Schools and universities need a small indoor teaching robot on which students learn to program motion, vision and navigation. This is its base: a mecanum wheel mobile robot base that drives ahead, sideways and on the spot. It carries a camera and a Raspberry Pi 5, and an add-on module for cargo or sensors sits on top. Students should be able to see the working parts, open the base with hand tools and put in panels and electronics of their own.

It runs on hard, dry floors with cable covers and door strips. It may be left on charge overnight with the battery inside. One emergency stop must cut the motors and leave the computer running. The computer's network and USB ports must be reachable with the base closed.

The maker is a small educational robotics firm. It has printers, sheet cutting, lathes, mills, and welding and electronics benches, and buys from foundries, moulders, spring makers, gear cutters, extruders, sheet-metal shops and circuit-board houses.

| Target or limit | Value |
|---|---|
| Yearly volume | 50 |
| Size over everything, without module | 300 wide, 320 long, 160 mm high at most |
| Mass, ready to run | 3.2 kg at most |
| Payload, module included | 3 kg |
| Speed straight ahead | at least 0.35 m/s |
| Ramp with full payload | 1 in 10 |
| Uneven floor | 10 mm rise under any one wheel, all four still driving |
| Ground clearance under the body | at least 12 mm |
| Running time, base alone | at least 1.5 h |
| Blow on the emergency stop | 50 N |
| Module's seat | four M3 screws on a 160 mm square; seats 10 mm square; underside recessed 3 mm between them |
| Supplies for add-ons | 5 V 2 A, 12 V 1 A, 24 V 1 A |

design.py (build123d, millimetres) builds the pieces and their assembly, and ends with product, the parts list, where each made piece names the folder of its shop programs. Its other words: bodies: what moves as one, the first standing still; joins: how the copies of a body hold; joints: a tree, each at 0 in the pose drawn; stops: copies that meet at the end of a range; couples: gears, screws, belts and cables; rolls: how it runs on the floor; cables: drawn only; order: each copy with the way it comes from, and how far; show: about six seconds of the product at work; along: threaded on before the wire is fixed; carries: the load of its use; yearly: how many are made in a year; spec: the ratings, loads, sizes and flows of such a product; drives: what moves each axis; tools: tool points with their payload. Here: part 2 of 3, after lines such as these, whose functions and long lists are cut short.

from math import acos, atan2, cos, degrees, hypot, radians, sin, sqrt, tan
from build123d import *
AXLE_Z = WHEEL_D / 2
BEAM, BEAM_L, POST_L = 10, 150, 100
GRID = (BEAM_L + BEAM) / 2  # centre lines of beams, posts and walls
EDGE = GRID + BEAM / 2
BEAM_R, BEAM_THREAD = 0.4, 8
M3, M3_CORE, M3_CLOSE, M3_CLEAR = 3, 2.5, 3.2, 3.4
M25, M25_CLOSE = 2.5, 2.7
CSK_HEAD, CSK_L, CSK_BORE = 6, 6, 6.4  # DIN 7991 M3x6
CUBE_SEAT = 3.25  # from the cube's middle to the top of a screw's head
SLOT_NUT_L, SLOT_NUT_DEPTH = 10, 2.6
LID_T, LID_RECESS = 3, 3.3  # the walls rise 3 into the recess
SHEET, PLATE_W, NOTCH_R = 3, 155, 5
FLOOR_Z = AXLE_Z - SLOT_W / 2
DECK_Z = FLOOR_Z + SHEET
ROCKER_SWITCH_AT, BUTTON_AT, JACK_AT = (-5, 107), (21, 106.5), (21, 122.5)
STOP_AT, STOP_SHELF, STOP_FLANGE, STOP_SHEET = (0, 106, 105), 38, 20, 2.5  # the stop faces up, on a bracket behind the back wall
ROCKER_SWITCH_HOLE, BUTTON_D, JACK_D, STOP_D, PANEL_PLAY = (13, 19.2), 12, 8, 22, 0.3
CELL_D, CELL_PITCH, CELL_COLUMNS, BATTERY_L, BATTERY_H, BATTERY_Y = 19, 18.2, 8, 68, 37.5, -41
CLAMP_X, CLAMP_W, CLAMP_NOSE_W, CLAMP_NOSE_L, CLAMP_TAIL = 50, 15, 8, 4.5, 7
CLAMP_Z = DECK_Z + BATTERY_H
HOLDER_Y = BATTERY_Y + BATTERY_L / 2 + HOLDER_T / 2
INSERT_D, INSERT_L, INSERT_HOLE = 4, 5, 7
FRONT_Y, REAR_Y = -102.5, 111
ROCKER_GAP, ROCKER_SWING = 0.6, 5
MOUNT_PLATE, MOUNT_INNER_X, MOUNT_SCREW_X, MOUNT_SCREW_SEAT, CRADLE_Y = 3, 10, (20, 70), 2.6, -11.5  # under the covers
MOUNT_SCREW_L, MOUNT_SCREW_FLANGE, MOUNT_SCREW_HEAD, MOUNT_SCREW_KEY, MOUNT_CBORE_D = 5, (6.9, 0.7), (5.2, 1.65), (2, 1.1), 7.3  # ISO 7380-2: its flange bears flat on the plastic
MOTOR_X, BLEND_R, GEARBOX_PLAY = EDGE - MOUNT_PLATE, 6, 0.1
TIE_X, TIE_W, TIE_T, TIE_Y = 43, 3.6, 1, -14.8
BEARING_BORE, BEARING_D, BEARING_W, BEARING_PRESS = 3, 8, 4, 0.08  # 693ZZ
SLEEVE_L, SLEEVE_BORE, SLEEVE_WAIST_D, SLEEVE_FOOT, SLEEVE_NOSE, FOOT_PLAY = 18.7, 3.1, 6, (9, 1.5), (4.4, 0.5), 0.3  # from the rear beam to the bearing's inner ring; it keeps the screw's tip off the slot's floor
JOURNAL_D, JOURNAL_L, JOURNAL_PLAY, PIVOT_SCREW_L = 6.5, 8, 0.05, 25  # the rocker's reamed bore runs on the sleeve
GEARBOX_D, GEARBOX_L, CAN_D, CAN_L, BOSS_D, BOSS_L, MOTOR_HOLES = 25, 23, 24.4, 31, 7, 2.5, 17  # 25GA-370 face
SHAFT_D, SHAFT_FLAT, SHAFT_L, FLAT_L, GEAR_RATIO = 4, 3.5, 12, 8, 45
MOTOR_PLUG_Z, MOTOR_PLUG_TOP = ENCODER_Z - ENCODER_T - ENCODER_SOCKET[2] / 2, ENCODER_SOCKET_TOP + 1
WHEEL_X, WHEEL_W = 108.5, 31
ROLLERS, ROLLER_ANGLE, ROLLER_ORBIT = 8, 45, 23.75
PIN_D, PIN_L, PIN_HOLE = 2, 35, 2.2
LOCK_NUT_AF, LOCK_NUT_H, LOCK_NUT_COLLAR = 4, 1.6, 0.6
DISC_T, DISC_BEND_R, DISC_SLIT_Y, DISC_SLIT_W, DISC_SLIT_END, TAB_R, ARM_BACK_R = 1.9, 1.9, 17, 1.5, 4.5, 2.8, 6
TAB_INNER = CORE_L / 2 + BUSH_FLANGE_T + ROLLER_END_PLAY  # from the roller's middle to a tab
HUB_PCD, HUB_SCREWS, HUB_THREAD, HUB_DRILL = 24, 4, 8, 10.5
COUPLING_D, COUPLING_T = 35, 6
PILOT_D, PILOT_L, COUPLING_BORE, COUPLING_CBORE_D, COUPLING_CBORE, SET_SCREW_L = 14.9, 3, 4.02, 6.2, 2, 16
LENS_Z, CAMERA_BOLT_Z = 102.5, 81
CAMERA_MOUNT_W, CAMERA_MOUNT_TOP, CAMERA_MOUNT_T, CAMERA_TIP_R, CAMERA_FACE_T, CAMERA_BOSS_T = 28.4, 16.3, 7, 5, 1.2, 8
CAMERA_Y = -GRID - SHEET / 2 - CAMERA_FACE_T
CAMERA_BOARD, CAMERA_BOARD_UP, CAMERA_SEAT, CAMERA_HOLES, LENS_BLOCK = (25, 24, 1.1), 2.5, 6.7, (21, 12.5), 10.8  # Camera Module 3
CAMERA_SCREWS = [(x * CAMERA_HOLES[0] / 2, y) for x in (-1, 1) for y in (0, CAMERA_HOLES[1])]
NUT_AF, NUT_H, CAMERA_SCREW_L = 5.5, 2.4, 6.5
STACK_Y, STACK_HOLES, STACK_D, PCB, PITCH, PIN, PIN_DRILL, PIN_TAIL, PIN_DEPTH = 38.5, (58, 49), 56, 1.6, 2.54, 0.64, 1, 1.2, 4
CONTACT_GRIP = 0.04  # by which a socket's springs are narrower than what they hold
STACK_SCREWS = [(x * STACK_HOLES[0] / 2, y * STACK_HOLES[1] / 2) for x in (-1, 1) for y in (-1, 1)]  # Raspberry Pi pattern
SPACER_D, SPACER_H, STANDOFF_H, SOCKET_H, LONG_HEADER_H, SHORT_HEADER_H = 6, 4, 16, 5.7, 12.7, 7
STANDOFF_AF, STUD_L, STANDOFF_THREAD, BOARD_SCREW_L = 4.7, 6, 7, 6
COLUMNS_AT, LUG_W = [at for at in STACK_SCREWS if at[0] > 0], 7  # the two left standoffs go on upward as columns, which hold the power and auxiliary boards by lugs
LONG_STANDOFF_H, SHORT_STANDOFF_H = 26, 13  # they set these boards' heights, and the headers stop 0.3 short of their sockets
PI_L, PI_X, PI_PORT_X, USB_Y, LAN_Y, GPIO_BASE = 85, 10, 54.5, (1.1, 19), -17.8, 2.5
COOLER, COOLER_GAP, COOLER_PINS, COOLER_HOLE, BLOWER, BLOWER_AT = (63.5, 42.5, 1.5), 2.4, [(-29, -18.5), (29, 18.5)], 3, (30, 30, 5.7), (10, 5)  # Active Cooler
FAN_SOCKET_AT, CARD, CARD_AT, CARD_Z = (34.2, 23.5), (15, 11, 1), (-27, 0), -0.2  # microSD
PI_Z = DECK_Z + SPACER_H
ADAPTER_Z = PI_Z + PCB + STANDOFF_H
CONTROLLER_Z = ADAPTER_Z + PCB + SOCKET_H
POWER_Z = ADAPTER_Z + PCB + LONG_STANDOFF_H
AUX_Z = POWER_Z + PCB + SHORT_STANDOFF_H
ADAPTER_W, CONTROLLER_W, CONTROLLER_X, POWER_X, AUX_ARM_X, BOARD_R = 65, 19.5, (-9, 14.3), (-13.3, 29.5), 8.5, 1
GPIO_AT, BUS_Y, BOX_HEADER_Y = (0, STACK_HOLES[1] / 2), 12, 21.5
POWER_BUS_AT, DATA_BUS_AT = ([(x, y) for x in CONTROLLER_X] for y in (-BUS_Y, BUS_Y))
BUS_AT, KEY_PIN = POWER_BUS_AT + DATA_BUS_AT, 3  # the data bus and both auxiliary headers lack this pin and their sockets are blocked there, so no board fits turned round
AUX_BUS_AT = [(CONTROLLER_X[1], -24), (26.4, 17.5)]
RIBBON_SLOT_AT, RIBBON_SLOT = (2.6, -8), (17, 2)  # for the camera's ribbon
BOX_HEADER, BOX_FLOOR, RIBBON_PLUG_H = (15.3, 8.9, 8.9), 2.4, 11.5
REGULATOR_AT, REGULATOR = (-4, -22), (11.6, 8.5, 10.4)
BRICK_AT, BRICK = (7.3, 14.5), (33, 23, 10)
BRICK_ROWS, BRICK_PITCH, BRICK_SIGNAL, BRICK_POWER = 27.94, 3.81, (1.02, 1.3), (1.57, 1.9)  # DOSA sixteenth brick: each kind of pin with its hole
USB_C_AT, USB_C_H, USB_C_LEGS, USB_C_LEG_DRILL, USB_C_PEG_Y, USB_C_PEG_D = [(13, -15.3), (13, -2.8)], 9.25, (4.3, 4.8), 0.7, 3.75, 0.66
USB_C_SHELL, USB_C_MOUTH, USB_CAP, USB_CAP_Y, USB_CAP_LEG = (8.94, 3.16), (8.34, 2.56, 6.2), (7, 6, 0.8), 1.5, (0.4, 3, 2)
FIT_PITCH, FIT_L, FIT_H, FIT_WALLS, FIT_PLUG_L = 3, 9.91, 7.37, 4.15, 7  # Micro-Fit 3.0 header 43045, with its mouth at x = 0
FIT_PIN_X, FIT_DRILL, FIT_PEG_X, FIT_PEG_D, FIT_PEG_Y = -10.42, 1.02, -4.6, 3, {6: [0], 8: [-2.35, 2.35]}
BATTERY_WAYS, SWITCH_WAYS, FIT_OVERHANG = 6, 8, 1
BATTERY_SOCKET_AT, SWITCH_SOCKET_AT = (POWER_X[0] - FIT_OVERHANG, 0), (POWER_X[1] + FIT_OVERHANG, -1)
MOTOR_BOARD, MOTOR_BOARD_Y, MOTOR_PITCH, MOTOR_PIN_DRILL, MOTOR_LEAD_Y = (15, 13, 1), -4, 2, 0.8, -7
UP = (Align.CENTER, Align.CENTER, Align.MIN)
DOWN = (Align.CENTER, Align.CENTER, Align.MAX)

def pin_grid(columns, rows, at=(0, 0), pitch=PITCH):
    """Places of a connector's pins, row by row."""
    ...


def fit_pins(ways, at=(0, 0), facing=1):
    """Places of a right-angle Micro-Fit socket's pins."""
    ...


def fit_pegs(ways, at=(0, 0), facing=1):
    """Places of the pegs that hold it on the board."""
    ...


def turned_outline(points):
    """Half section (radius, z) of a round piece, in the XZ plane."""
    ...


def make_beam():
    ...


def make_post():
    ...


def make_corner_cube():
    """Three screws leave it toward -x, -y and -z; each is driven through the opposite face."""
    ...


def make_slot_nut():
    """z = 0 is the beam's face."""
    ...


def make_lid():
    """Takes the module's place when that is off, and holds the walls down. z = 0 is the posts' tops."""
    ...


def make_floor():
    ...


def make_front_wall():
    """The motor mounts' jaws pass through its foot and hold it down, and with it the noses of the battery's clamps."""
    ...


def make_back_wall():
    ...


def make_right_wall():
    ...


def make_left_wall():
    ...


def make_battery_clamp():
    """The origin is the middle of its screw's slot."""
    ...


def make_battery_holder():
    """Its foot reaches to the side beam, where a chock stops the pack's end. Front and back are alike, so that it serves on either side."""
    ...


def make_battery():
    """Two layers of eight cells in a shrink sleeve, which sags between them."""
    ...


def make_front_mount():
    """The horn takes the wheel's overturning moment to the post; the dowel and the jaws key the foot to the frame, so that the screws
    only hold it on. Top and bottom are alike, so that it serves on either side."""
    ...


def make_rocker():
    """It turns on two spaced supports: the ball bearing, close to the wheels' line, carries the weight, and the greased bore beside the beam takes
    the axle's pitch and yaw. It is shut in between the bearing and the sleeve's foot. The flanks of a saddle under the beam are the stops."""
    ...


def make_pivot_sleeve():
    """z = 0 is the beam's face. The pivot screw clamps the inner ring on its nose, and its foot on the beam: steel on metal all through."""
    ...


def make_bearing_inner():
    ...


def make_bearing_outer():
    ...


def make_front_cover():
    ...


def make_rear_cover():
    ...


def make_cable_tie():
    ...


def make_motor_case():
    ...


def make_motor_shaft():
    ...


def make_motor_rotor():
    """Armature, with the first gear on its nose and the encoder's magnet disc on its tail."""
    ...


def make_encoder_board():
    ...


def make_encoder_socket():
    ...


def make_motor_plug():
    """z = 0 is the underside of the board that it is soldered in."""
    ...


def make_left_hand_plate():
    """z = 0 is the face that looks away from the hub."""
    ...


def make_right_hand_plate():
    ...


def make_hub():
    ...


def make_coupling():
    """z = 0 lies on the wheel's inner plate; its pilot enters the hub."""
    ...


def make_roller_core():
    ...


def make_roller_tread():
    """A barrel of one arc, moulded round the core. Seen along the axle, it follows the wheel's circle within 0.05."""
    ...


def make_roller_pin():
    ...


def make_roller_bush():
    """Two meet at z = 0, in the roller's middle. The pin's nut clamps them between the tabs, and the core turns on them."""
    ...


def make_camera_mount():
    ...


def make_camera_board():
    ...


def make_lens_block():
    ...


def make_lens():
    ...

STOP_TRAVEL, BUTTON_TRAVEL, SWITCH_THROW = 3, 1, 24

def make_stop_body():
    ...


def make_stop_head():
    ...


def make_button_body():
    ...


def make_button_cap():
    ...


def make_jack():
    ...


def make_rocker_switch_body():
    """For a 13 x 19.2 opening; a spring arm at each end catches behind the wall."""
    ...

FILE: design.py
def make_rocker_switch_paddle():
    with BuildPart() as paddle:
        with BuildSketch(Plane.YZ):
            with BuildLine():
                ThreePointArc((7.4, 2.3), (0, 3.2), (-5.7, 5.5))
                ThreePointArc((-5.7, 5.5), (-7.7, 1.7), (-7.7, -1.5))
                Polyline((-7.7, -1.5), (7.4, -2.3), (7.4, 2.3))
            make_face()
        extrude(amount=5, both=True)
        with Locations(Plane.YZ):
            Cylinder(1, 12)
    return paddle.part


def make_stop_bracket():
    """An angle of bent sheet across the rear posts. z = 0 is the shelf's top, y = 0 the posts' rear faces."""
    with BuildPart() as bracket:
        with BuildSketch(Plane.YZ) as section:
            Polygon((0, -STOP_FLANGE), (STOP_SHEET, -STOP_FLANGE), (STOP_SHEET, -STOP_SHEET), (STOP_SHELF, -STOP_SHEET), (STOP_SHELF, 0), (0, 0), align=None)
            fillet(section.vertices().sort_by_distance((STOP_SHEET, -STOP_SHEET, 0))[0], STOP_SHEET)
            fillet(section.vertices().sort_by_distance((0, 0, 0))[0], 2 * STOP_SHEET)
        extrude(amount=EDGE, both=True)
        fillet(bracket.edges().filter_by(Axis.Z).group_by(Axis.Y)[-1], 15)
        with Locations((0, STOP_AT[1] - EDGE)):
            Hole((STOP_D + PANEL_PLAY) / 2)
        with Locations(*[Plane((side * GRID, STOP_SHEET, -STOP_FLANGE / 2), z_dir=(0, 1, 0)) for side in (1, -1)]):
            Hole(M3_CLOSE / 2, STOP_SHEET)
    return bracket.part


# ================================================================ computer: the origin is the stack's middle, on its board's underside
def make_computer():
    with BuildPart() as board:
        with BuildSketch():
            with Locations((PI_X, 0)):
                RectangleRounded(PI_L, STACK_D, 3)
            with Locations(*STACK_SCREWS):
                Circle(1.35, mode=Mode.SUBTRACT)
            with Locations(*COOLER_PINS):
                Circle(COOLER_HOLE / 2, mode=Mode.SUBTRACT)
        extrude(amount=PCB)
        with Locations((CARD_AT[0] + 2.5, CARD_AT[1])):
            Box(12, CARD[1] + 1.4, 1.6, align=DOWN)
        with Locations((*CARD_AT, CARD_Z - CONTACT_GRIP / 2)):
            Box(CARD[0], CARD[1] - CONTACT_GRIP, CARD[2] - CONTACT_GRIP, align=DOWN, mode=Mode.SUBTRACT)
        for place, size in (((0.5, -5), (17, 17, COOLER_GAP)), ((0.5, 11), (14.5, 10, 1.2)), ((26, 7), (12, 12, 1.2)), ((-19, 14), (11, 13, 1.8)), ((16.2, -19.5), (3, 15.5, 4)), ((22.4, -19.5), (3, 15.5, 4)),
                            (FAN_SOCKET_AT, (3, 6, 4))):
            with Locations((*place, PCB)):
                Box(*size, align=UP)  # processor, memory, port chip, radio, two camera sockets, fan socket
        with Locations((*GPIO_AT, PCB)):
            Box(20 * PITCH, 2 * PITCH, GPIO_BASE, align=UP)
        with Locations(*[(x, y, PCB + GPIO_BASE) for x, y in pin_grid(20, 2, GPIO_AT)]):
            Box(PIN, PIN, 6, align=UP)
    return board.part


def make_computer_ports():
    """Network and USB sockets toward the window, supply and screen sockets along the front edge."""
    mouth = (Align.MAX, Align.CENTER, Align.MIN)
    with BuildPart() as ports:
        with Locations((PI_PORT_X, LAN_Y, PCB)):
            Box(21.3, 16, 13.5, align=mouth)
            with Locations((0, 0, 4)):
                Box(14, 11.9, 7, align=mouth, mode=Mode.SUBTRACT)
            with Locations((0, 0, 1.5)):
                Box(14, 4.2, 3, align=mouth, mode=Mode.SUBTRACT)
        with Locations(*[(PI_PORT_X, y, PCB) for y in USB_Y]):
            Box(17.3, 13.3, 16, align=mouth)
            with Locations((0, 0, 1.5), (0, 0, 10)):
                Box(9, 12.4, 5.1, align=mouth, mode=Mode.SUBTRACT)
            with Locations((-0.6, 0, 4.2), (-0.6, 0, 12.7)):
                Box(9, 11, 1.8, align=mouth)
            with Locations((-1.2, -3, 15.5), (-1.2, 3, 15.5)):
                Box(5, 2.8, 0.5, align=mouth, mode=Mode.SUBTRACT)
                with Locations((-0.6, 0, 0)):
                    Box(4.4, 1.8, 0.3, align=mouth)  # lanced springs
        for x, width in ((-21.3, 9), (-6.7, 6.5), (6.7, 6.5)):
            with Locations((x, -STACK_D / 2 - 1, PCB)):
                Box(width, 7.3, 3.2, align=(Align.CENTER, Align.MIN, Align.MIN))
                with Locations((0, 0, 0.4)):
                    Box(width - 0.8, 5, 2.4, align=(Align.CENTER, Align.MIN, Align.MIN), mode=Mode.SUBTRACT)
    return ports.part


def make_cooler():
    """Finned plate with its blower; z = 0 lies on the processor."""
    with BuildPart() as cooler:
        Box(*COOLER, align=UP)
        with Locations((11.5, -10.5)):
            Box(*COOLER, align=(Align.MIN, Align.MAX, Align.MIN), mode=Mode.SUBTRACT)  # clears the camera sockets
        with Locations(*COOLER_PINS):
            Hole(COOLER_HOLE / 2)
        with Locations((-16.5, 0, COOLER[2])):
            with GridLocations(0, 3.6, 1, 12):
                Box(19, 1.2, BLOWER[2], align=UP)
        with Locations((*BLOWER_AT, COOLER[2])):
            Box(*BLOWER, align=UP)
            Cylinder(11.5, BLOWER[2], align=UP, mode=Mode.SUBTRACT)
            Cylinder(6, BLOWER[2] - 0.5, align=UP)
            with PolarLocations(8, 11):
                Box(5, 0.6, BLOWER[2] - 1, align=UP)
    return cooler.part


def make_cooler_pin():
    """Sprung push pin; its split barb catches under the computer."""
    shank, catch = COOLER_HOLE / 2 - 0.05, -COOLER_GAP - PCB
    with BuildPart() as pin:
        revolve(turned_outline([(0, 5.5), (2.4, 5.5), (2.4, COOLER[2]), (shank, COOLER[2]), (shank, catch), (1.9, catch), (1.1, catch - 2.5), (0, catch - 2.5)]), Axis.Z)
        Box(1.2, 4, 2.5 - catch, align=DOWN, mode=Mode.SUBTRACT)
    return pin.part


def make_memory_card():
    with BuildPart() as card:
        Box(*CARD, align=DOWN)
    return card.part


def make_spacer():
    with BuildPart() as spacer:
        Cylinder(SPACER_D / 2, SPACER_H, align=UP)
        Hole(1.4)
    return spacer.part


def make_standoff():
    with BuildPart() as standoff:
        with BuildSketch():
            RegularPolygon(STANDOFF_AF / 2, 6, major_radius=False)
            Circle(M25 / 2, mode=Mode.SUBTRACT)
        extrude(amount=STANDOFF_H)
    return standoff.part


def stud_standoff(height):
    """Male-female; z = 0 bears on a board, and the stud passes through that into the standoff below."""
    with BuildPart() as standoff:
        with BuildSketch():
            RegularPolygon(STANDOFF_AF / 2, 6, major_radius=False)
        extrude(amount=height)
        Cylinder(M25 / 2, STUD_L, align=DOWN)
        chamfer(standoff.edges().group_by(Axis.Z)[0], 0.3)
        with Locations((0, 0, height)):
            Hole(M25 / 2, STANDOFF_THREAD)
    return standoff.part


def make_long_standoff():
    return stud_standoff(LONG_STANDOFF_H)


def make_short_standoff():
    return stud_standoff(SHORT_STANDOFF_H)


# ================================================================ circuit boards
def bus_pins(places):
    return [pin for place in places for pin in pin_grid(2, 3, place)]


def make_adapter_board():
    with BuildPart() as board:
        with BuildSketch():
            RectangleRounded(ADAPTER_W, STACK_D, 3)
            with Locations(RIBBON_SLOT_AT):
                SlotOverall(*RIBBON_SLOT, rotation=90, mode=Mode.SUBTRACT)
        extrude(amount=PCB)
        with Locations(*STACK_SCREWS):
            Hole(M25_CLOSE / 2)
        with Locations(*pin_grid(20, 2, GPIO_AT), *bus_pins(BUS_AT)):
            Hole(PIN_DRILL / 2)
    return board.part


def make_motor_controller():
    with BuildPart() as board:
        with BuildSketch():
            RectangleRounded(CONTROLLER_W, STACK_D, BOARD_R)
        extrude(amount=PCB)
        with Locations(*bus_pins([(0, -BUS_Y), (0, BUS_Y)]), *pin_grid(3, 2, (0, -BOX_HEADER_Y)), *pin_grid(3, 2, (0, BOX_HEADER_Y))):
            Hole(PIN_DRILL / 2)
    return board.part


def lugged_edge():
    """Corners of an upper board's left edge, from front to back. At each end a lug runs out at 45 degrees, as far as the adapter board's edge."""
    edge, tip, half = POWER_X[1], ADAPTER_W / 2, STACK_D / 2
    lug = [(edge, half - LUG_W - (tip - edge)), (tip, half - LUG_W), (tip, half)]
    return [(x, -y) for x, y in reversed(lug)] + lug


def make_power_board():
    with BuildPart() as board:
        with BuildSketch() as outline:
            Polygon(*lugged_edge(), (POWER_X[0], STACK_D / 2), (POWER_X[0], -STACK_D / 2), align=None)
            fillet(outline.vertices(), BOARD_R)
            with Locations(RIBBON_SLOT_AT):
                SlotOverall(*RIBBON_SLOT, rotation=90, mode=Mode.SUBTRACT)
        extrude(amount=PCB)
        with Locations(*bus_pins(BUS_AT + AUX_BUS_AT), *pin_grid(3, 1, REGULATOR_AT)):
            Hole(PIN_DRILL / 2)
        with Locations(*fit_pins(BATTERY_WAYS, BATTERY_SOCKET_AT, -1), *fit_pins(SWITCH_WAYS, SWITCH_SOCKET_AT)):
            Hole(FIT_DRILL / 2)
        with Locations(*fit_pegs(BATTERY_WAYS, BATTERY_SOCKET_AT, -1), *fit_pegs(SWITCH_WAYS, SWITCH_SOCKET_AT)):
            Hole(FIT_PEG_D / 2)
        with Locations(*COLUMNS_AT):
            Hole(M25_CLOSE / 2)
    return board.part


def brick_pins(at=(0, 0)):
    """(place, pin, hole) of input plus, on/off, input minus, output minus, sense minus, trim, sense plus and output plus."""
    inputs = [((at[0] + BRICK_ROWS / 2, at[1] + k * BRICK_PITCH), *BRICK_SIGNAL) for k in (-2, 0, 2)]
    return inputs + [((at[0] - BRICK_ROWS / 2, at[1] + k * BRICK_PITCH), *(BRICK_POWER if abs(k) == 2 else BRICK_SIGNAL)) for k in (2, 1, 0, -1, -2)]


def make_auxiliary_board():
    left, half = POWER_X[0], STACK_D / 2
    with BuildPart() as board:
        with BuildSketch() as outline:
            Polygon((AUX_ARM_X, -half), *lugged_edge(), (left, half), (left, 0), (AUX_ARM_X, 0), align=None)
            fillet(outline.vertices(), BOARD_R)
        extrude(amount=PCB)
        with Locations(*bus_pins(AUX_BUS_AT)):
            Hole(PIN_DRILL / 2)
        for place, _, hole in brick_pins(BRICK_AT):
            with Locations(place):
                Hole(hole / 2)
        with Locations(*COLUMNS_AT):
            Hole(M25_CLOSE / 2)
        with Locations(*USB_C_AT):
            with GridLocations(*USB_C_LEGS, 2, 2):
                Hole(USB_C_LEG_DRILL / 2)
            with GridLocations(0, 2 * USB_C_PEG_Y, 1, 2):
                Hole(USB_C_PEG_D / 2)
    return board.part


def make_motor_adapter_board():
    """The origin is the middle of its plug."""
    with BuildPart() as board:
        with BuildSketch():
            with Locations((0, MOTOR_BOARD_Y)):
                RectangleRounded(*MOTOR_BOARD[:2], BOARD_R)
        extrude(amount=MOTOR_BOARD[2])
        with Locations(*pin_grid(6, 1, pitch=MOTOR_PITCH)):
            Hole(MOTOR_PIN_DRILL / 2)
        with Locations(*pin_grid(3, 2, (0, MOTOR_LEAD_Y))):
            Hole(PIN_DRILL / 2)
    return board.part


# ---------------------------------------------------------------- connectors and modules: z = 0 lies on the board, the tails point to -z
def solder_tails(places, length=PCB + PIN_TAIL):
    with BuildPart(mode=Mode.PRIVATE) as tails:
        with Locations(*places):
            Box(PIN, PIN, length, align=DOWN)
    return tails.part


def contacts(columns, rows, key):
    return [place for number, place in enumerate(pin_grid(columns, rows), 1) if number != key]


def pin_socket(columns, rows, height, depth, key=None):
    with BuildPart() as socket:
        Box(columns * PITCH, rows * PITCH, height, align=UP)
        with Locations(*[(x, y, height) for x, y in contacts(columns, rows, key)]):
            Box(PIN - CONTACT_GRIP, PIN - CONTACT_GRIP, depth, align=DOWN, mode=Mode.SUBTRACT)
        add(solder_tails(pin_grid(columns, rows)))
    return socket.part


def make_bus_socket():
    return pin_socket(2, 3, SOCKET_H, PIN_DEPTH + 0.5)


def make_keyed_socket():
    return pin_socket(2, 3, SOCKET_H, PIN_DEPTH + 0.5, KEY_PIN)


def make_computer_socket():
    return pin_socket(20, 2, STANDOFF_H - GPIO_BASE, 6.5)


def pin_header(height, tail, key=None):
    with BuildPart() as header:
        Box(2 * PITCH, 3 * PITCH, height, align=UP)
        with Locations(*[(x, y, height) for x, y in contacts(2, 3, key)]):
            Box(PIN, PIN, PIN_DEPTH, align=UP)
        add(solder_tails(contacts(2, 3, key), PCB + tail))
    return header.part


def make_stacking_header():
    return pin_header(LONG_HEADER_H, PIN_DEPTH)


def make_keyed_header():
    return pin_header(LONG_HEADER_H, PIN_DEPTH, KEY_PIN)


def make_auxiliary_header():
    return pin_header(SHORT_HEADER_H, PIN_TAIL, KEY_PIN)


def make_box_header():
    """Six-pin 2.54 mm box header; its key slot is at +y."""
    with BuildPart() as header:
        Box(*BOX_HEADER, align=UP)
        with Locations((0, 0, BOX_FLOOR)):
            Box(BOX_HEADER[0] - 2.4, BOX_HEADER[1] - 2.4, BOX_HEADER[2], align=UP, mode=Mode.SUBTRACT)
            Box(4.3, BOX_HEADER[1], BOX_HEADER[2], align=(Align.CENTER, Align.MIN, Align.MIN), mode=Mode.SUBTRACT)
            with Locations(*pin_grid(3, 2)):
                Box(PIN, PIN, 6, align=UP)
        add(solder_tails(pin_grid(3, 2)))
    return header.part


def make_ribbon_plug():
    with BuildPart() as plug:
        Box(12.3, 6.1, RIBBON_PLUG_H, align=UP)
        Box(3.7, 4.2, 6.5, align=(Align.CENTER, Align.MIN, Align.MIN))
        with Locations(*pin_grid(3, 2)):
            Box(PIN - CONTACT_GRIP, PIN - CONTACT_GRIP, 6.5, align=UP, mode=Mode.SUBTRACT)
    return plug.part


def make_regulator():
    with BuildPart() as regulator:
        Box(*REGULATOR, align=UP)
        add(solder_tails(pin_grid(3, 1)))
    return regulator.part


def make_converter():
    with BuildPart() as converter:
        Box(*BRICK, align=UP)
        for place, pin, _ in brick_pins():
            with Locations(place):
                Cylinder(pin / 2, PCB + PIN_TAIL, align=DOWN)
    return converter.part


def make_usb_socket():
    """Upright USB-C socket, with the standard's mouth."""
    with BuildPart() as socket:
        Box(USB_C_LEGS[0] + 0.6, 8, 1.2, align=UP)
        with BuildSketch():
            SlotOverall(*USB_C_SHELL, rotation=90)
        extrude(amount=USB_C_H)
        with BuildSketch(Plane.XY.offset(USB_C_H)):
            SlotOverall(*USB_C_MOUTH[:2], rotation=90)
        extrude(amount=-USB_C_MOUTH[2], mode=Mode.SUBTRACT)
        Box(0.7, 6.69, USB_C_H - 1.75, align=UP)
        with GridLocations(*USB_C_LEGS, 2, 2):
            Cylinder(0.3, PCB, align=DOWN)
    return socket.part


def make_usb_cap():
    """The clip-on cap that a socket comes with; its two legs pinch the shell until the router's lead goes in. z = 0 is the socket's rim."""
    with BuildPart() as cap:
        with Locations((0, USB_CAP_Y)):
            Box(*USB_CAP, align=UP)
        with GridLocations(USB_C_SHELL[1] - CONTACT_GRIP + USB_CAP_LEG[0], 0, 2, 1):
            Box(*USB_CAP_LEG, align=DOWN)
    return cap.part


def fit_nose(ways, grip=0):
    """The keyed part of a Micro-Fit plug that enters its socket."""
    with BuildPart(mode=Mode.PRIVATE) as nose:
        with Locations((0, 0, FIT_H / 2)):
            Box(6, ways / 2 * FIT_PITCH + grip, FIT_H - 2 + grip, align=(Align.MAX, Align.CENTER, Align.CENTER))
        chamfer(nose.edges().filter_by(Axis.X).group_by(Axis.Z)[0], 1)
    return nose.part


def fit_socket(ways):
    with BuildPart() as socket:
        Box(FIT_L, ways / 2 * FIT_PITCH + FIT_WALLS, FIT_H, align=(Align.MAX, Align.CENTER, Align.MIN))
        add(fit_nose(ways), mode=Mode.SUBTRACT)
        add(solder_tails(fit_pins(ways)))
        with Locations(*fit_pins(ways)[::2]):  # the upper row's pins bend down behind the body
            Box(PIN, PIN, (FIT_H + FIT_PITCH) / 2, align=UP)
            with Locations((-PIN / 2, 0, (FIT_H + FIT_PITCH) / 2)):
                Box(FIT_PITCH, PIN, PIN, align=(Align.MIN, Align.CENTER, Align.CENTER))
        with Locations(*fit_pegs(ways)):
            Cylinder(FIT_PEG_D / 2 - 0.05, PCB + PIN_TAIL, align=DOWN)
    return socket.part


def fit_plug(ways):
    with BuildPart() as plug:
        add(fit_nose(ways, CONTACT_GRIP))
        with Locations((0, 0, FIT_H / 2)):
            Box(FIT_PLUG_L, ways / 2 * FIT_PITCH + 0.9, FIT_H - 0.6, align=(Align.MIN, Align.CENTER, Align.CENTER))
    return plug.part


def make_battery_socket():
    return fit_socket(BATTERY_WAYS)


def make_battery_plug():
    return fit_plug(BATTERY_WAYS)


def make_switch_socket():
    return fit_socket(SWITCH_WAYS)


def make_switch_plug():
    return fit_plug(SWITCH_WAYS)


# ================================================================ standard parts
def hex_socket(across_flats, top):
    with BuildSketch(Plane.XY.offset(top), mode=Mode.PRIVATE) as socket:
        RegularPolygon(across_flats / 2, 6, major_radius=False)
    return socket.sketch


def button_screw(d, length):
    """ISO 7380."""
    head_d, head_h, key = {2.5: (4.7, 1.4, 1.5), 3: (5.7, 1.65, 2)}[d]
    with BuildPart() as screw:
        with BuildSketch(Plane.XZ):
            with BuildLine():
                Polyline((0.2 * head_d + 0.1, head_h), (0, head_h), (0, -length), (d / 2 - 0.3, -length), (d / 2, 0.3 - length), (d / 2, 0), (head_d / 2, 0), (head_d / 2, 0.25))
                RadiusArc((0.2 * head_d + 0.1, head_h), (head_d / 2, 0.25), 0.55 * head_d)
            make_face()
        revolve(axis=Axis.Z)
        extrude(hex_socket(key, head_h), -0.7 * head_h, mode=Mode.SUBTRACT)
    return screw.part


def flanged_screw(d, length, flange, head, key):
    """Button head screw with flange; flange, head and key are each (across, high)."""
    crown = 0.7 * key[0]
    with BuildPart() as screw:
        with BuildSketch(Plane.XZ):
            with BuildLine():
                Polyline((crown, head[1]), (0, head[1]), (0, -length), (0.4 * d, -length), (d / 2, 0.1 * d - length), (d / 2, 0), (flange[0] / 2, 0), (flange[0] / 2, flange[1]), (head[0] / 2, flange[1]))
                RadiusArc((crown, head[1]), (head[0] / 2, flange[1]), head[0] / 2)
            make_face()
        revolve(axis=Axis.Z)
        extrude(hex_socket(key[0], head[1]), -key[1], mode=Mode.SUBTRACT)
    return screw.part


def make_mount_screw():
    return flanged_screw(M3, MOUNT_SCREW_L, MOUNT_SCREW_FLANGE, MOUNT_SCREW_HEAD, MOUNT_SCREW_KEY)


def make_countersunk_screw():
    """DIN 7991 M3x6."""
    with BuildPart() as screw:
        revolve(turned_outline([(0, 0), (0, -CSK_L), (M3 / 2 - 0.3, -CSK_L), (M3 / 2, 0.3 - CSK_L), (M3 / 2, (M3 - CSK_HEAD) / 2), (CSK_HEAD / 2, 0)]), Axis.Z)
        extrude(hex_socket(2, 0), -1.2, mode=Mode.SUBTRACT)
    return screw.part


def make_set_screw():
    with BuildPart() as screw:
        revolve(turned_outline([(0, 0), (0, -SET_SCREW_L), (1.15, -SET_SCREW_L), (M3 / 2, 0.35 - SET_SCREW_L), (M3 / 2, 0)]), Axis.Z)
        extrude(hex_socket(1.5, 0), -2, mode=Mode.SUBTRACT)
    return screw.part

def make_camera_screw():
    with BuildPart() as screw:
        revolve(turned_outline([(0, 1.6), (0, -CAMERA_SCREW_L), (0.7, -CAMERA_SCREW_L), (1.1, 0.7 - CAMERA_SCREW_L), (1.1, 0), (2, 0), (2, 0.7), (1.2, 1.6)]), Axis.Z)
        with Locations((0, 0, 1.6)):
            with PolarLocations(0, 2, 0, 180):
                Box(2, 0.5, 1, align=DOWN, mode=Mode.SUBTRACT)
    return screw.part


def hex_nut(d, across_flats, height, collar=0):
    corner, flat = across_flats / sqrt(3), across_flats / 2
    c = (corner - flat) * tan(radians(30))
    crown = [(flat - 0.15, height), (flat - 0.5, height + collar), (d / 2, height + collar)] if collar else [(d / 2, height)]
    with BuildPart() as nut:
        revolve(turned_outline([(d / 2, 0), (flat - 0.05, 0), (corner + 0.05, c), (corner + 0.05, height - c), (flat - 0.05, height), *crown]), Axis.Z)
        extrude(hex_socket(across_flats, 0), height + collar, mode=Mode.INTERSECT)
    return nut.part


def make_lock_nut():
    return hex_nut(PIN_D, LOCK_NUT_AF, LOCK_NUT_H, LOCK_NUT_COLLAR)


def make_insert():
    with BuildPart() as insert:
        Cylinder(INSERT_D / 2, INSERT_L, align=DOWN)
        Hole(M3 / 2)
    return insert.part


# ================================================================ places
def facing(origin, z_dir, x_dir=None):
    return Plane(origin, x_dir=x_dir, z_dir=z_dir).location


def on_stack(at, z):
    return Pos(at[0], STACK_Y + at[1], z)


def on_left_wall(at):
    return facing((GRID + SHEET / 2, *at), (1, 0, 0), (0, 1, 0))


FLIP = Rot(0, 180, 0)
CORNERS = [(1, -1), (-1, -1), (1, 1), (-1, 1)]  # front left, front right, rear left, rear right
CORNER_NAMES = ["front left", "front right", "rear left", "rear right"]
AXLE_Y = {-1: FRONT_Y, 1: REAR_Y}
AXLES = {-1: Pos(0, FRONT_Y, AXLE_Z) * Rot(0, 0, 180), 1: Pos(0, REAR_Y, AXLE_Z)}
MOTORS = [facing((side * MOTOR_X, AXLE_Y[end], AXLE_Z), (side, 0, 0), (0, side, 0)) for side, end in CORNERS]
WHEELS = [motor * Pos(0, 0, WHEEL_X - MOTOR_X) for motor in MOTORS]
HANDS = [side * end for side, end in CORNERS]  # the top rollers point at the robot's middle
ROLLER_PLACES = [wheel * Rot(0, 0, k * 360 / ROLLERS) * Pos(0, ROLLER_ORBIT, 0) * Rot(0, hand * ROLLER_ANGLE, 0) for wheel, hand in zip(WHEELS, HANDS) for k in range(ROLLERS)]
HUB_SCREW_PLACES = [wheel * Rot(0, 0, 45 + k * 360 / HUB_SCREWS) * Pos(HUB_PCD / 2, 0, 0) for wheel in WHEELS for k in range(HUB_SCREWS)]
MOTOR_BOARDS = [motor * Pos(0, MOTOR_PLUG_TOP, MOTOR_PLUG_Z) * facing((0, 0, 0), (0, 1, 0), (-1, 0, 0)) for motor in MOTORS]
CUBES = [facing((side * GRID, end * GRID, AXLE_Z), (0, 0, -1), (side, 0, 0) if side != end else (0, end, 0)) for side, end in CORNERS]
CUBE_SCREW_WAYS = [way for side, end in CORNERS for way in ((side, 0, 0), (0, end, 0), (0, 0, -1))]
FRONT_NUT_X = sorted(side * x for side in (-1, 1) for x in MOUNT_SCREW_X)
PIVOT = facing((0, EDGE, AXLE_Z), (0, 1, 0), (1, 0, 0))
CAMERA = facing((0, CAMERA_Y, LENS_Z), (0, -1, 0), (1, 0, 0))
BOX_HEADERS = [on_stack((CONTROLLER_X[side > 0], end * BOX_HEADER_Y), CONTROLLER_Z + PCB) * Rot(0, 0, 90 + 90 * end) for side, end in CORNERS]
BATTERY_SOCKET = on_stack(BATTERY_SOCKET_AT, POWER_Z + PCB) * Rot(0, 0, 180)
SWITCH_SOCKET = on_stack(SWITCH_SOCKET_AT, POWER_Z + PCB)
BRACKET_SCREWS = [facing((side * GRID, EDGE, STOP_AT[2] - STOP_FLANGE / 2), (0, 1, 0), (0, 0, 1)) for side in (1, -1)]
LID = Pos(0, 0, AXLE_Z + BEAM / 2 + POST_L)

if __name__ == "__main__":
    beam, post, cube, slot_nut, countersunk = make_beam(), make_post(), make_corner_cube(), make_slot_nut(), make_countersunk_screw()
    m3x8, m3x12, m25x12, pin, lock_nut = button_screw(M3, 8), button_screw(M3, 12), button_screw(M25, 12), make_roller_pin(), make_lock_nut()
    clamp, holder, insert, front_mount, tie = make_battery_clamp(), make_battery_holder(), make_insert(), make_front_mount(), make_cable_tie()
    case, shaft, rotor, encoder, encoder_socket = make_motor_case(), make_motor_shaft(), make_motor_rotor(), make_encoder_board(), make_encoder_socket()
    motor_plug, motor_board, controller = make_motor_plug(), make_motor_adapter_board(), make_motor_controller()
    left_plate, right_plate, hub, coupling, set_screw = make_left_hand_plate(), make_right_hand_plate(), make_hub(), make_coupling(), make_set_screw()
    tread, core, bush, camera_screw, spacer, standoff = make_roller_tread(), make_roller_core(), make_roller_bush(), make_camera_screw(), make_spacer(), make_standoff()
    bus_socket, stacking_header, auxiliary_header, box_header, ribbon_plug = make_bus_socket(), make_stacking_header(), make_auxiliary_header(), make_box_header(), make_ribbon_plug()
    keyed_socket, keyed_header, usb_socket, cooler_pin, mount_screw = make_keyed_socket(), make_keyed_header(), make_usb_socket(), make_cooler_pin(), make_mount_screw()
    long_standoff, short_standoff, board_screw = make_long_standoff(), make_short_standoff(), button_screw(M25, BOARD_SCREW_L)
    plate_places = [Pos(0, 0, -WHEEL_W / 2), FLIP * Pos(0, 0, -WHEEL_W / 2)]
    behind_wall = Pos(0, 0, -SHEET) * FLIP
    assembly = Compound(children=[
        *[facing((0, end * GRID, AXLE_Z), (1, 0, 0), (0, 1, 0)) * beam for end in (-1, 1)],  # Beam
        *[facing((side * GRID, 0, AXLE_Z), (0, 1, 0), (1, 0, 0)) * beam for side in (1, -1)],  # Beam
        *[place * cube for place in CUBES],  # Corner cube
        *[Pos(side * GRID, end * GRID, AXLE_Z + (BEAM + POST_L) / 2) * post for side, end in CORNERS],  # Post
        *[facing(CUBES[k // 3].position, way) * Pos(0, 0, -CUBE_SEAT) * countersunk for k, way in enumerate(CUBE_SCREW_WAYS)],  # Frame screw
        *[facing((x, -EDGE, AXLE_Z), (0, -1, 0), (1, 0, 0)) * slot_nut for x in FRONT_NUT_X],  # Slot nut
        PIVOT * slot_nut,  # Slot nut-5
        BRACKET_SCREWS[0] * slot_nut,  # Slot nut-6
        BRACKET_SCREWS[1] * slot_nut,  # Slot nut-7
        Pos(0, 0, FLOOR_Z) * make_floor(),  # Floor-1
        facing((0, SHEET / 2 - GRID, 0), (0, -1, 0), (1, 0, 0)) * make_front_wall(),  # Front wall-1
        facing((0, SHEET / 2 + GRID, 0), (0, -1, 0), (1, 0, 0)) * make_back_wall(),  # Back wall-1
        facing((GRID - SHEET / 2, 0, 0), (1, 0, 0), (0, 1, 0)) * make_left_wall(),  # Left wall-1
        facing((-GRID - SHEET / 2, 0, 0), (1, 0, 0), (0, 1, 0)) * make_right_wall(),  # Right wall-1
        Pos(0, BATTERY_Y, DECK_Z) * make_battery(),  # Battery-1
        *[Pos(side * CLAMP_X, HOLDER_Y, DECK_Z) * Rot(0, 0, 90 - 90 * side) * holder for side in (1, -1)],  # Battery holder
        *[Pos(side * CLAMP_X, HOLDER_Y, CLAMP_Z) * clamp for side in (1, -1)],  # Battery clamp
        *[Pos(side * CLAMP_X, HOLDER_Y, 0) * place * insert for side in (1, -1) for place in (Pos(0, 0, DECK_Z) * FLIP, Pos(0, 0, CLAMP_Z))],  # Insert
        *[Pos(side * CLAMP_X, HOLDER_Y, 0) * place * m3x8 for side in (1, -1) for place in (Pos(0, 0, FLOOR_Z) * FLIP, Pos(0, 0, CLAMP_Z + SHEET))],  # Holder screw
        AXLES[-1] * FLIP * front_mount,  # Front mount-1
        AXLES[-1] * front_mount,  # Front mount-2
        *[facing((x, -EDGE - MOUNT_SCREW_SEAT, AXLE_Z), (0, -1, 0)) * mount_screw for x in FRONT_NUT_X],  # Mount screw
        *[place * Pos(0, 0, STOP_SHEET) * mount_screw for place in BRACKET_SCREWS],  # Mount screw
        AXLES[1] * make_rocker(),  # Rocker-1
        PIVOT * make_pivot_sleeve(),  # Pivot sleeve-1
        PIVOT * Pos(0, 0, SLEEVE_L) * make_bearing_inner(),  # Bearing inner ring-1
        PIVOT * Pos(0, 0, SLEEVE_L) * make_bearing_outer(),  # Bearing outer ring-1
        PIVOT * Pos(0, 0, SLEEVE_L + BEARING_W) * button_screw(M3, PIVOT_SCREW_L),  # Pivot screw-1
        AXLES[-1] * make_front_cover(),  # Front cover-1
        AXLES[1] * make_rear_cover(),  # Rear cover-1
        *[motor * case for motor in MOTORS],  # Motor case
        *[motor * shaft for motor in MOTORS],  # Motor shaft
        *[motor * rotor for motor in MOTORS],  # Motor rotor
        *[motor * encoder for motor in MOTORS],  # Encoder board
        *[motor * encoder_socket for motor in MOTORS],  # Encoder socket
        *[motor * Pos(0, way * MOTOR_HOLES / 2, MOUNT_PLATE) * countersunk for motor in MOTORS for way in (1, -1)],  # Motor screw
        *[Pos(side * TIE_X, 0, 0) * AXLES[end] * tie for side, end in CORNERS],  # Cable tie
        *[place * motor_board for place in MOTOR_BOARDS],  # Motor adapter board
        *[place * motor_plug for place in MOTOR_BOARDS],  # Motor plug
        *[wheel * hub for wheel in WHEELS],  # Hub
        *[wheel * place * left_plate for wheel, hand in zip(WHEELS, HANDS) if hand < 0 for place in plate_places],  # Left-hand plate
        *[wheel * place * right_plate for wheel, hand in zip(WHEELS, HANDS) if hand > 0 for place in plate_places],  # Right-hand plate
        *[wheel * Pos(0, 0, -WHEEL_W / 2) * coupling for wheel in WHEELS],  # Coupling
        *[place * Pos(0, 0, WHEEL_W / 2) * m3x8 for place in HUB_SCREW_PLACES],  # Hub screw
        *[place * FLIP * Pos(0, 0, WHEEL_W / 2 + COUPLING_T - COUPLING_CBORE) * m3x12 for place in HUB_SCREW_PLACES],  # Coupling screw
        *[wheel * facing((0, SHAFT_FLAT - SHAFT_D / 2 + SET_SCREW_L, -(WHEEL_W + COUPLING_T) / 2), (0, 1, 0)) * set_screw for wheel in WHEELS],  # Set screw
        *[place * tread for place in ROLLER_PLACES],  # Roller tread
        *[place * core for place in ROLLER_PLACES],  # Roller core
        *[place * end * bush for place in ROLLER_PLACES for end in (Pos(), FLIP)],  # Roller bush
        *[place * Pos(0, 0, TAB_INNER + DISC_T) * pin for place in ROLLER_PLACES],  # Roller pin
        *[place * FLIP * Pos(0, 0, TAB_INNER + DISC_T) * lock_nut for place in ROLLER_PLACES],  # Roller nut
        CAMERA * make_camera_mount(),  # Camera mount-1
        CAMERA * make_camera_board(),  # Camera board-1
        CAMERA * make_lens_block(),  # Lens block-1
        CAMERA * make_lens(),  # Lens-1
        *[CAMERA * Pos(x, y, -CAMERA_SEAT - CAMERA_BOARD[2]) * FLIP * camera_screw for x, y in CAMERA_SCREWS],  # Camera screw
        CAMERA * Pos(0, CAMERA_BOLT_Z - LENS_Z, 0) * m3x8,  # Camera bolt-1
        CAMERA * Pos(0, CAMERA_BOLT_Z - LENS_Z, -CAMERA_BOSS_T) * hex_nut(M3, NUT_AF, NUT_H),  # Camera nut-1
        LID * make_lid(),  # Lid-1
        *[LID * Pos(side * GRID, end * GRID, LID_RECESS + LID_T) * m3x12 for side, end in CORNERS],  # Lid screw
        Pos(0, EDGE, STOP_AT[2]) * make_stop_bracket(),  # Stop bracket-1
        Pos(*STOP_AT) * make_stop_body(),  # Stop body-1
        Pos(*STOP_AT) * make_stop_head(),  # Stop head-1
        Pos(*STOP_AT) * Pos(0, 0, -STOP_SHEET) * FLIP * hex_nut(STOP_D, 25, 3),  # Stop nut-1
        on_left_wall(BUTTON_AT) * make_button_body(),  # Button body-1
        on_left_wall(BUTTON_AT) * make_button_cap(),  # Button cap-1
        on_left_wall(BUTTON_AT) * behind_wall * hex_nut(BUTTON_D, 14, 2),  # Button nut-1
        on_left_wall(JACK_AT) * make_jack(),  # Charging jack-1
        on_left_wall(JACK_AT) * behind_wall * hex_nut(JACK_D, 10, 2),  # Jack nut-1
        on_left_wall(ROCKER_SWITCH_AT) * make_rocker_switch_body(),  # Main switch body-1
        on_left_wall(ROCKER_SWITCH_AT) * make_rocker_switch_paddle(),  # Main switch paddle-1
        *[on_stack(at, DECK_Z) * spacer for at in STACK_SCREWS],  # Spacer
        on_stack((0, 0), PI_Z) * make_computer(),  # Computer-1
        on_stack((0, 0), PI_Z) * make_computer_ports(),  # Computer ports-1
        on_stack((0, 0), PI_Z + PCB + COOLER_GAP) * make_cooler(),  # Cooler-1
        *[on_stack(at, PI_Z + PCB + COOLER_GAP) * cooler_pin for at in COOLER_PINS],  # Cooler pin
        on_stack(CARD_AT, PI_Z + CARD_Z) * make_memory_card(),  # Memory card-1
        *[on_stack(at, PI_Z + PCB) * standoff for at in STACK_SCREWS],  # Standoff
        *[on_stack(at, FLOOR_Z) * FLIP * m25x12 for at in STACK_SCREWS],  # Stack screw
        *[on_stack(at, ADAPTER_Z + PCB) * m25x12 for at in STACK_SCREWS if at not in COLUMNS_AT],  # Stack screw
        *[on_stack(at, ADAPTER_Z + PCB) * long_standoff for at in COLUMNS_AT],  # Long standoff
        *[on_stack(at, POWER_Z + PCB) * short_standoff for at in COLUMNS_AT],  # Short standoff
        *[on_stack(at, AUX_Z + PCB) * board_screw for at in COLUMNS_AT],  # Board screw
        on_stack((0, 0), ADAPTER_Z) * make_adapter_board(),  # Adapter board-1
        on_stack(GPIO_AT, ADAPTER_Z) * FLIP * make_computer_socket(),  # Computer socket-1
        *[on_stack(at, ADAPTER_Z + PCB) * bus_socket for at in POWER_BUS_AT],  # Bus socket
        *[on_stack(at, ADAPTER_Z + PCB) * keyed_socket for at in DATA_BUS_AT],  # Keyed socket
        *[on_stack((x, 0), CONTROLLER_Z) * controller for x in CONTROLLER_X],  # Motor controller
        *[on_stack(at, CONTROLLER_Z + PCB) * stacking_header for at in POWER_BUS_AT],  # Stacking header
        *[on_stack(at, CONTROLLER_Z + PCB) * keyed_header for at in DATA_BUS_AT],  # Keyed header
        *[place * box_header for place in BOX_HEADERS],  # Box header
        *[place * Pos(0, 0, BOX_FLOOR) * ribbon_plug for place in BOX_HEADERS],  # Ribbon plug
        on_stack((0, 0), POWER_Z) * make_power_board(),  # Power board-1
        *[on_stack(at, POWER_Z) * FLIP * bus_socket for at in POWER_BUS_AT],  # Bus socket
        *[on_stack(at, POWER_Z) * Rot(180, 0, 0) * keyed_socket for at in DATA_BUS_AT],  # Keyed socket
        *[on_stack(at, POWER_Z + PCB) * keyed_socket for at in AUX_BUS_AT],  # Keyed socket
        on_stack(REGULATOR_AT, POWER_Z + PCB) * make_regulator(),  # Regulator-1
        BATTERY_SOCKET * make_battery_socket(),  # Battery socket-1
        BATTERY_SOCKET * make_battery_plug(),  # Battery plug-1
        SWITCH_SOCKET * make_switch_socket(),  # Switch socket-1
        SWITCH_SOCKET * make_switch_plug(),  # Switch plug-1
        on_stack((0, 0), AUX_Z) * make_auxiliary_board(),  # Auxiliary board-1
        *[on_stack(at, AUX_Z) * Rot(180, 0, 0) * auxiliary_header for at in AUX_BUS_AT],  # Auxiliary header
        on_stack(BRICK_AT, AUX_Z + PCB) * make_converter(),  # Converter-1
        *[on_stack(at, AUX_Z + PCB) * usb_socket for at in USB_C_AT],  # USB socket
        on_stack(USB_C_AT[0], AUX_Z + PCB + USB_C_H) * make_usb_cap(),  # USB cap-1
    ])


# ================================================================ product
def made(folder, material, finish, **more):
    return {"folder": folder, "material": material, "finish": finish, **more}


def bought(name, finish, material, grams, **more):
    return {"bought": name, "finish": finish, "material": material, "grams": grams, **more}


def thread(male, d, pitch, z0, z1, x=0, y=0):
    return {"male": male, "d": d, "pitch": pitch, "from": [x, y, z0], "to": [x, y, z1]}


def bought_standoff(height, grams):
    return bought(f"hexagon standoff M2.5 x {height}, male-female", "blackened steel", "steel", grams,
                  threads=[thread(True, M25, 0.45, 0, -STUD_L), thread(False, M25, 0.45, height, height - STANDOFF_THREAD)])


def copies(piece, *numbers):
    return [f"{piece}-{n}" for n in numbers]


def put(what, way=None, travel=None, **more):
    step = {"put": [what] if isinstance(what, str) else what, **more}
    return {**step, "from": list(way), "travel": travel} if way else step


def way_of(place, direction):
    return [round(v, 6) for v in (place * Pos(direction)).position - place.position]


def back(way):
    return [-v for v in way]


ABOVE, BELOW = (0, 0, 1), (0, 0, -1)
BLACK, AMBER, GREEN, DARK_METAL = "black plastic", "clear #8c8200", "#2f7a3c plastic", "#38383b anodised aluminium"
GEAR_MOTOR = "gearbox motor 25 mm, spur reducer 45:1, 12 V 6 W DC, Hall encoder, 130 rpm"
COUNTERSUNK = bought("countersunk socket screw DIN 7991 M3x6", "steel", "steel", 0.4, threads=[thread(True, M3, 0.5, (M3 - CSK_HEAD) / 2, -CSK_L)])
BEAM_THREADS = {length: [thread(False, M3, 0.5, way * length / 2, way * (length / 2 - BEAM_THREAD)) for way in (1, -1)] for length in (BEAM_L, POST_L)}
STOP, BUTTON, MAIN_SWITCH = "emergency stop switch 22 mm, twist release, 1 NC, 5 A", "momentary push button 12 mm, 1 NO, 2 A", "rocker switch 21 x 15, 6 A"
ACTIVE_COOLER = "Raspberry Pi Active Cooler, heat sink with fan 5 V 0.5 W"
CAMERA_MODULE, COMPUTER, PIVOT_BEARING = "Raspberry Pi Camera Module 3, 3.3 V", "Raspberry Pi 5, 5 V 12 W", "ball bearing 693ZZ, 3 x 8 x 4"

pieces = {
    "Beam": made("beam", "aluminium 6063-T6", DARK_METAL, threads=BEAM_THREADS[BEAM_L]),
    "Post": made("post", "aluminium 6063-T6", DARK_METAL, threads=BEAM_THREADS[POST_L]),
    "Corner cube": made("corner_cube", "aluminium 6061-T6", DARK_METAL),
    "Floor": made("floor", "acrylic", AMBER),
    "Front wall": made("front_wall", "acrylic", AMBER),
    "Back wall": made("back_wall", "acrylic", AMBER),
    "Left wall": made("left_wall", "acrylic", AMBER),
    "Right wall": made("right_wall", "acrylic", AMBER),
    "Battery clamp": made("battery_clamp", "acrylic", AMBER),
    "Battery holder": made("battery_holder", "PETG", BLACK),
    "Front mount": made("front_mount", "PETG", BLACK),
    "Rocker": made("rocker", "PETG", BLACK),
    "Pivot sleeve": made("pivot_sleeve", "stainless steel 303", "steel"),
    "Front cover": made("front_cover", "PETG", BLACK),
    "Rear cover": made("rear_cover", "PETG", BLACK),
    "Camera mount": made("camera_mount", "PETG", BLACK),
    "Spacer": made("spacer", "PETG", BLACK),
    "Lid": made("lid", "PETG", BLACK),
    "Stop bracket": made("stop_bracket", "aluminium 5052-H32", DARK_METAL),
    "Hub": made("hub", "aluminium 6061-T6", "#b9bfc6 anodised aluminium"),
    "Coupling": made("coupling", "aluminium 6061-T6", "#e2e2e4 anodised aluminium"),
    "Left-hand plate": made("left_hand_plate", "aluminium 5052-H32", "#aaa6a1 anodised aluminium"),
    "Right-hand plate": made("right_hand_plate", "aluminium 5052-H32", "#aaa6a1 anodised aluminium"),
    "Roller tread": made("roller_tread", "TPU", "black rubber"),
    "Roller core": made("roller_core", "acetal (POM)", BLACK),
    "Roller bush": made("roller_bush", "brass C360", "brass"),
    "Adapter board": made("adapter_board", "FR4", GREEN),
    "Motor controller": made("motor_controller", "FR4", GREEN),
    "Power board": made("power_board", "FR4", GREEN),
    "Auxiliary board": made("auxiliary_board", "FR4", GREEN),
    "Motor adapter board": made("motor_adapter_board", "FR4", GREEN),
    # Frame, pivot, hub, coupling and set screws are fitted with thread locker; the pivot screw takes 0.6 N m. Screws whose heads bear on plastic have plain, free-running
    # threads and a liquid locker that is safe on plastics. Mount screws take 0.25 N m: 400 N, 14 MPa under the flange, against a pull of 140 N at most.
    # Motor screws take 0.2 N m: 250 N against 45 N. Lid screws go in dry, as they come out for every module. Neither locker has a join of its own here
    "Frame screw": COUNTERSUNK,
    "Mount screw": bought(f"flanged button head socket screw ISO 7380-2 M3x{MOUNT_SCREW_L}", "zinc steel", "steel", 0.5, threads=[thread(True, M3, 0.5, 0, -MOUNT_SCREW_L)]),
    "Motor screw": COUNTERSUNK,
    "Holder screw": {"bought": "ISO7380 M3x8", "finish": "zinc steel"},
    "Lid screw": {"bought": "ISO7380 M3x12", "finish": "zinc steel"},
    "Pivot screw": {"bought": f"ISO7380 M3x{PIVOT_SCREW_L}", "finish": "zinc steel"},
    "Camera bolt": {"bought": "ISO7380 M3x8", "finish": "zinc steel"},
    "Hub screw": {"bought": "ISO7380 M3x8", "finish": "zinc steel"},
    "Coupling screw": {"bought": "ISO7380 M3x12", "finish": "zinc steel"},
    "Stack screw": {"bought": "ISO7380 M2.5x12", "finish": "zinc steel"},
    "Board screw": {"bought": f"ISO7380 M2.5x{BOARD_SCREW_L}", "finish": "blackened steel"},
    "Roller pin": bought(f"flanged button head socket screw M{PIN_D}x{PIN_L}", "zinc steel", "steel", 0.8, threads=[thread(True, PIN_D, 0.4, 0, -PIN_L)]),
    "Roller nut": {"bought": f"ISO10511 M{PIN_D}", "finish": "zinc steel"},
    "Set screw": {"bought": f"ISO4026 M3x{SET_SCREW_L}", "finish": "zinc steel"},
    "Camera screw": {"bought": f"TAPPING 2.2x{CAMERA_SCREW_L}"},
    "Camera nut": {"bought": "ISO4032 M3"},
    "Insert": {"bought": f"INSERT M3x{INSERT_L}"},
    "Slot nut": bought("T-slot nut M3 for 10 x 10 profile", "steel", "steel", 0.6, threads=[thread(False, M3, 0.5, -0.1, -SLOT_NUT_DEPTH)]),
    "Standoff": bought("hexagon standoff M2.5 x 16, tapped through", "brass", "brass", 1.9, threads=[thread(False, M25, 0.45, 0, STANDOFF_H)]),
    # Each column is tightened from the bottom upward: its standoffs to 0.3 N m, its board screw to 0.25
    "Long standoff": bought_standoff(LONG_STANDOFF_H, 3.9),
    "Short standoff": bought_standoff(SHORT_STANDOFF_H, 1.9),
    "Bearing inner ring": bought(PIVOT_BEARING, "steel", "bearing steel", 0.3),
    "Bearing outer ring": bought(PIVOT_BEARING, "steel", "bearing steel", 0.5),
    "Cable tie": bought("cable tie 3.6 x 150", BLACK, "PA6", 0.6, flexible=True),
    "Motor case": bought(GEAR_MOTOR, "steel", "steel", 76, threads=[thread(False, M3, 0.5, 0, -5, y=way * MOTOR_HOLES / 2) for way in (1, -1)]),
    "Motor shaft": bought(GEAR_MOTOR, "steel", "steel", 4),
    "Motor rotor": bought(GEAR_MOTOR, "blackened steel", "steel", 20),
    "Encoder board": bought(GEAR_MOTOR, "#8a1c18 plastic", "FR4", 2),
    "Encoder socket": bought(GEAR_MOTOR, "white plastic", "PA6", 0.5),
    "Motor plug": bought("board-in plug, 6 ways, 2 mm, 2 A", "white plastic", "PA6", 0.4),
    "Battery": bought("NiMH battery pack, 16 cells 4/3 A, 19.2 V 4.5 Ah, with 10k thermistor, 15 A fuse and 70 C thermal cut-out", "#3c3c38 plastic", "NiMH cells in a PVC sleeve", 1000),
    "Camera board": bought(CAMERA_MODULE, GREEN, "FR4", 2.5),
    "Lens block": bought(CAMERA_MODULE, "#d6d38a plastic", "PC", 1),
    "Lens": bought(CAMERA_MODULE, "blackened steel", "glass", 0.5),
    "Stop body": bought(STOP, "chrome", "brass", 28, threads=[thread(True, STOP_D, 1, 0, -12)]),
    "Stop head": bought(STOP, "#9c1a17 plastic", "PC", 8),
    "Stop nut": bought("panel nut M22x1", "chrome", "brass", 4, threads=[thread(False, STOP_D, 1, 0, 3)]),
    "Button body": bought(BUTTON, "#1c1c1e anodised aluminium", "aluminium", 4, threads=[thread(True, BUTTON_D, 0.75, 0, -10)]),
    "Button cap": bought(BUTTON, "#1c1c1e anodised aluminium", "aluminium", 1),
    "Button nut": bought("panel nut M12x0.75", "chrome", "brass", 1, threads=[thread(False, BUTTON_D, 0.75, 0, 2)]),
    "Charging jack": bought("DC panel socket 5.5 x 2.1, M8, 30 V 3 A", "chrome", "brass", 4, threads=[thread(True, JACK_D, 0.75, 0, -8)]),
    "Jack nut": bought("panel nut M8x0.75", "chrome", "brass", 0.6, threads=[thread(False, JACK_D, 0.75, 0, 2)]),
    "Main switch body": bought(MAIN_SWITCH, BLACK, "PA6", 3),
    "Main switch paddle": bought(MAIN_SWITCH, "#c4201f plastic", "PC", 1),
    "Computer": bought(COMPUTER, GREEN, "FR4", 30),
    "Computer ports": bought(COMPUTER, "steel", "steel", 16),
    "Cooler": bought(ACTIVE_COOLER, "aluminium", "aluminium", 25),
    "Cooler pin": bought(ACTIVE_COOLER, "white plastic", "PA6", 0.2),
    "Memory card": bought("microSD card 32 GB", BLACK, "ABS", 0.3),
    "Computer socket": bought("socket strip 2 x 20, 2.54 mm, 13.5 high, 3 A", BLACK, "PBT-GF30", 5),
    "Bus socket": bought("socket strip 2 x 3, 2.54 mm, 5.7 high, 3 A", BLACK, "PBT-GF30", 0.5),
    "Stacking header": bought("stacking pin header 2 x 3, 2.54 mm, 12.7 high, 3 A", BLACK, "PBT-GF30", 1.2),
    "Keyed socket": bought("socket strip 2 x 3, 2.54 mm, 5.7 high, 3 A, polarised: way 3 blocked", BLACK, "PBT-GF30", 0.5),
    "Keyed header": bought("stacking pin header 2 x 3, 2.54 mm, 12.7 high, 3 A, polarised: pin 3 left out", BLACK, "PBT-GF30", 1.1),
    "Auxiliary header": bought("pin header 2 x 3, 2.54 mm, 7 high, 3 A, polarised: pin 3 left out", BLACK, "PBT-GF30", 0.8),
    "Box header": bought("box header 2 x 3, 2.54 mm, 3 A", BLACK, "PBT-GF30", 1.2),
    "Ribbon plug": bought("ribbon cable plug 2 x 3, keyed, 2 A", BLACK, "PBT-GF30", 1),
    "Battery socket": bought("Micro-Fit 3.0 socket 43045-0600, 6 ways, right angle, 8.5 A", BLACK, "PA6", 1.3),
    "Battery plug": bought("Micro-Fit 3.0 plug, 6 ways, 8.5 A", BLACK, "PA6", 1.2),
    "Switch socket": bought("Micro-Fit 3.0 socket 43045-0800, 8 ways, right angle, 5 A", BLACK, "PA6", 1.6),
    "Switch plug": bought("Micro-Fit 3.0 plug, 8 ways, 5 A", BLACK, "PA6", 1.5),
    "USB socket": bought("USB-C socket, upright, 16 pins, 3 A", "blackened steel", "steel", 1),
    "USB cap": bought("clip-on cap for an upright USB-C socket", "dark grey plastic", "PA6", 0.1),
    "Regulator": bought("switching regulator module R-78C3.3-1.0, SIP-3, 42 V in, 3.3 V 1 A", BLACK, "PBT-GF30", 2),
    "Converter": bought("DC/DC converter, sixteenth brick, 9 to 36 V in, 24 V 1 A", BLACK, "PBT-GF30", 18),
}

bodies = {"frame": ["Beam-1"], "rocker": ["Rocker-1", "Bearing outer ring-1", "Rear cover-1"], "stop head": ["Stop head-1"], "button cap": ["Button cap-1"], "paddle": ["Main switch paddle-1"]}
joints = [
    # Uneven ground turns the rocker, as far as its saddle's stops; over a level floor it swings only with the robot lifted
    {"name": "rocker", "type": "hinge", "on": "frame", "moves": "rocker", "at": [0, EDGE + SLEEVE_L + BEARING_W / 2, AXLE_Z], "axis": [0, 1, 0], "range": [-ROCKER_SWING, ROCKER_SWING], "lifted": True},
    # The stop latches when pushed and is released by a twist; only its stroke is a joint
    {"name": "stop", "type": "slide", "on": "frame", "moves": "stop head", "at": list(STOP_AT), "axis": [0, 0, -1], "range": [0, STOP_TRAVEL], "holds_by": ["Stop head-1", "Stop body-1"]},
    {"name": "button", "type": "slide", "on": "frame", "moves": "button cap", "at": [GRID, *BUTTON_AT], "axis": [-1, 0, 0], "range": [0, BUTTON_TRAVEL], "holds_by": "hand"},  # its own spring returns it
    {"name": "main switch", "type": "hinge", "on": "frame", "moves": "paddle", "at": [GRID + SHEET / 2, *ROCKER_SWITCH_AT], "axis": [0, 1, 0], "range": [0, SWITCH_THROW], "holds_by": ["Main switch paddle-1", "Main switch body-1"]},
]
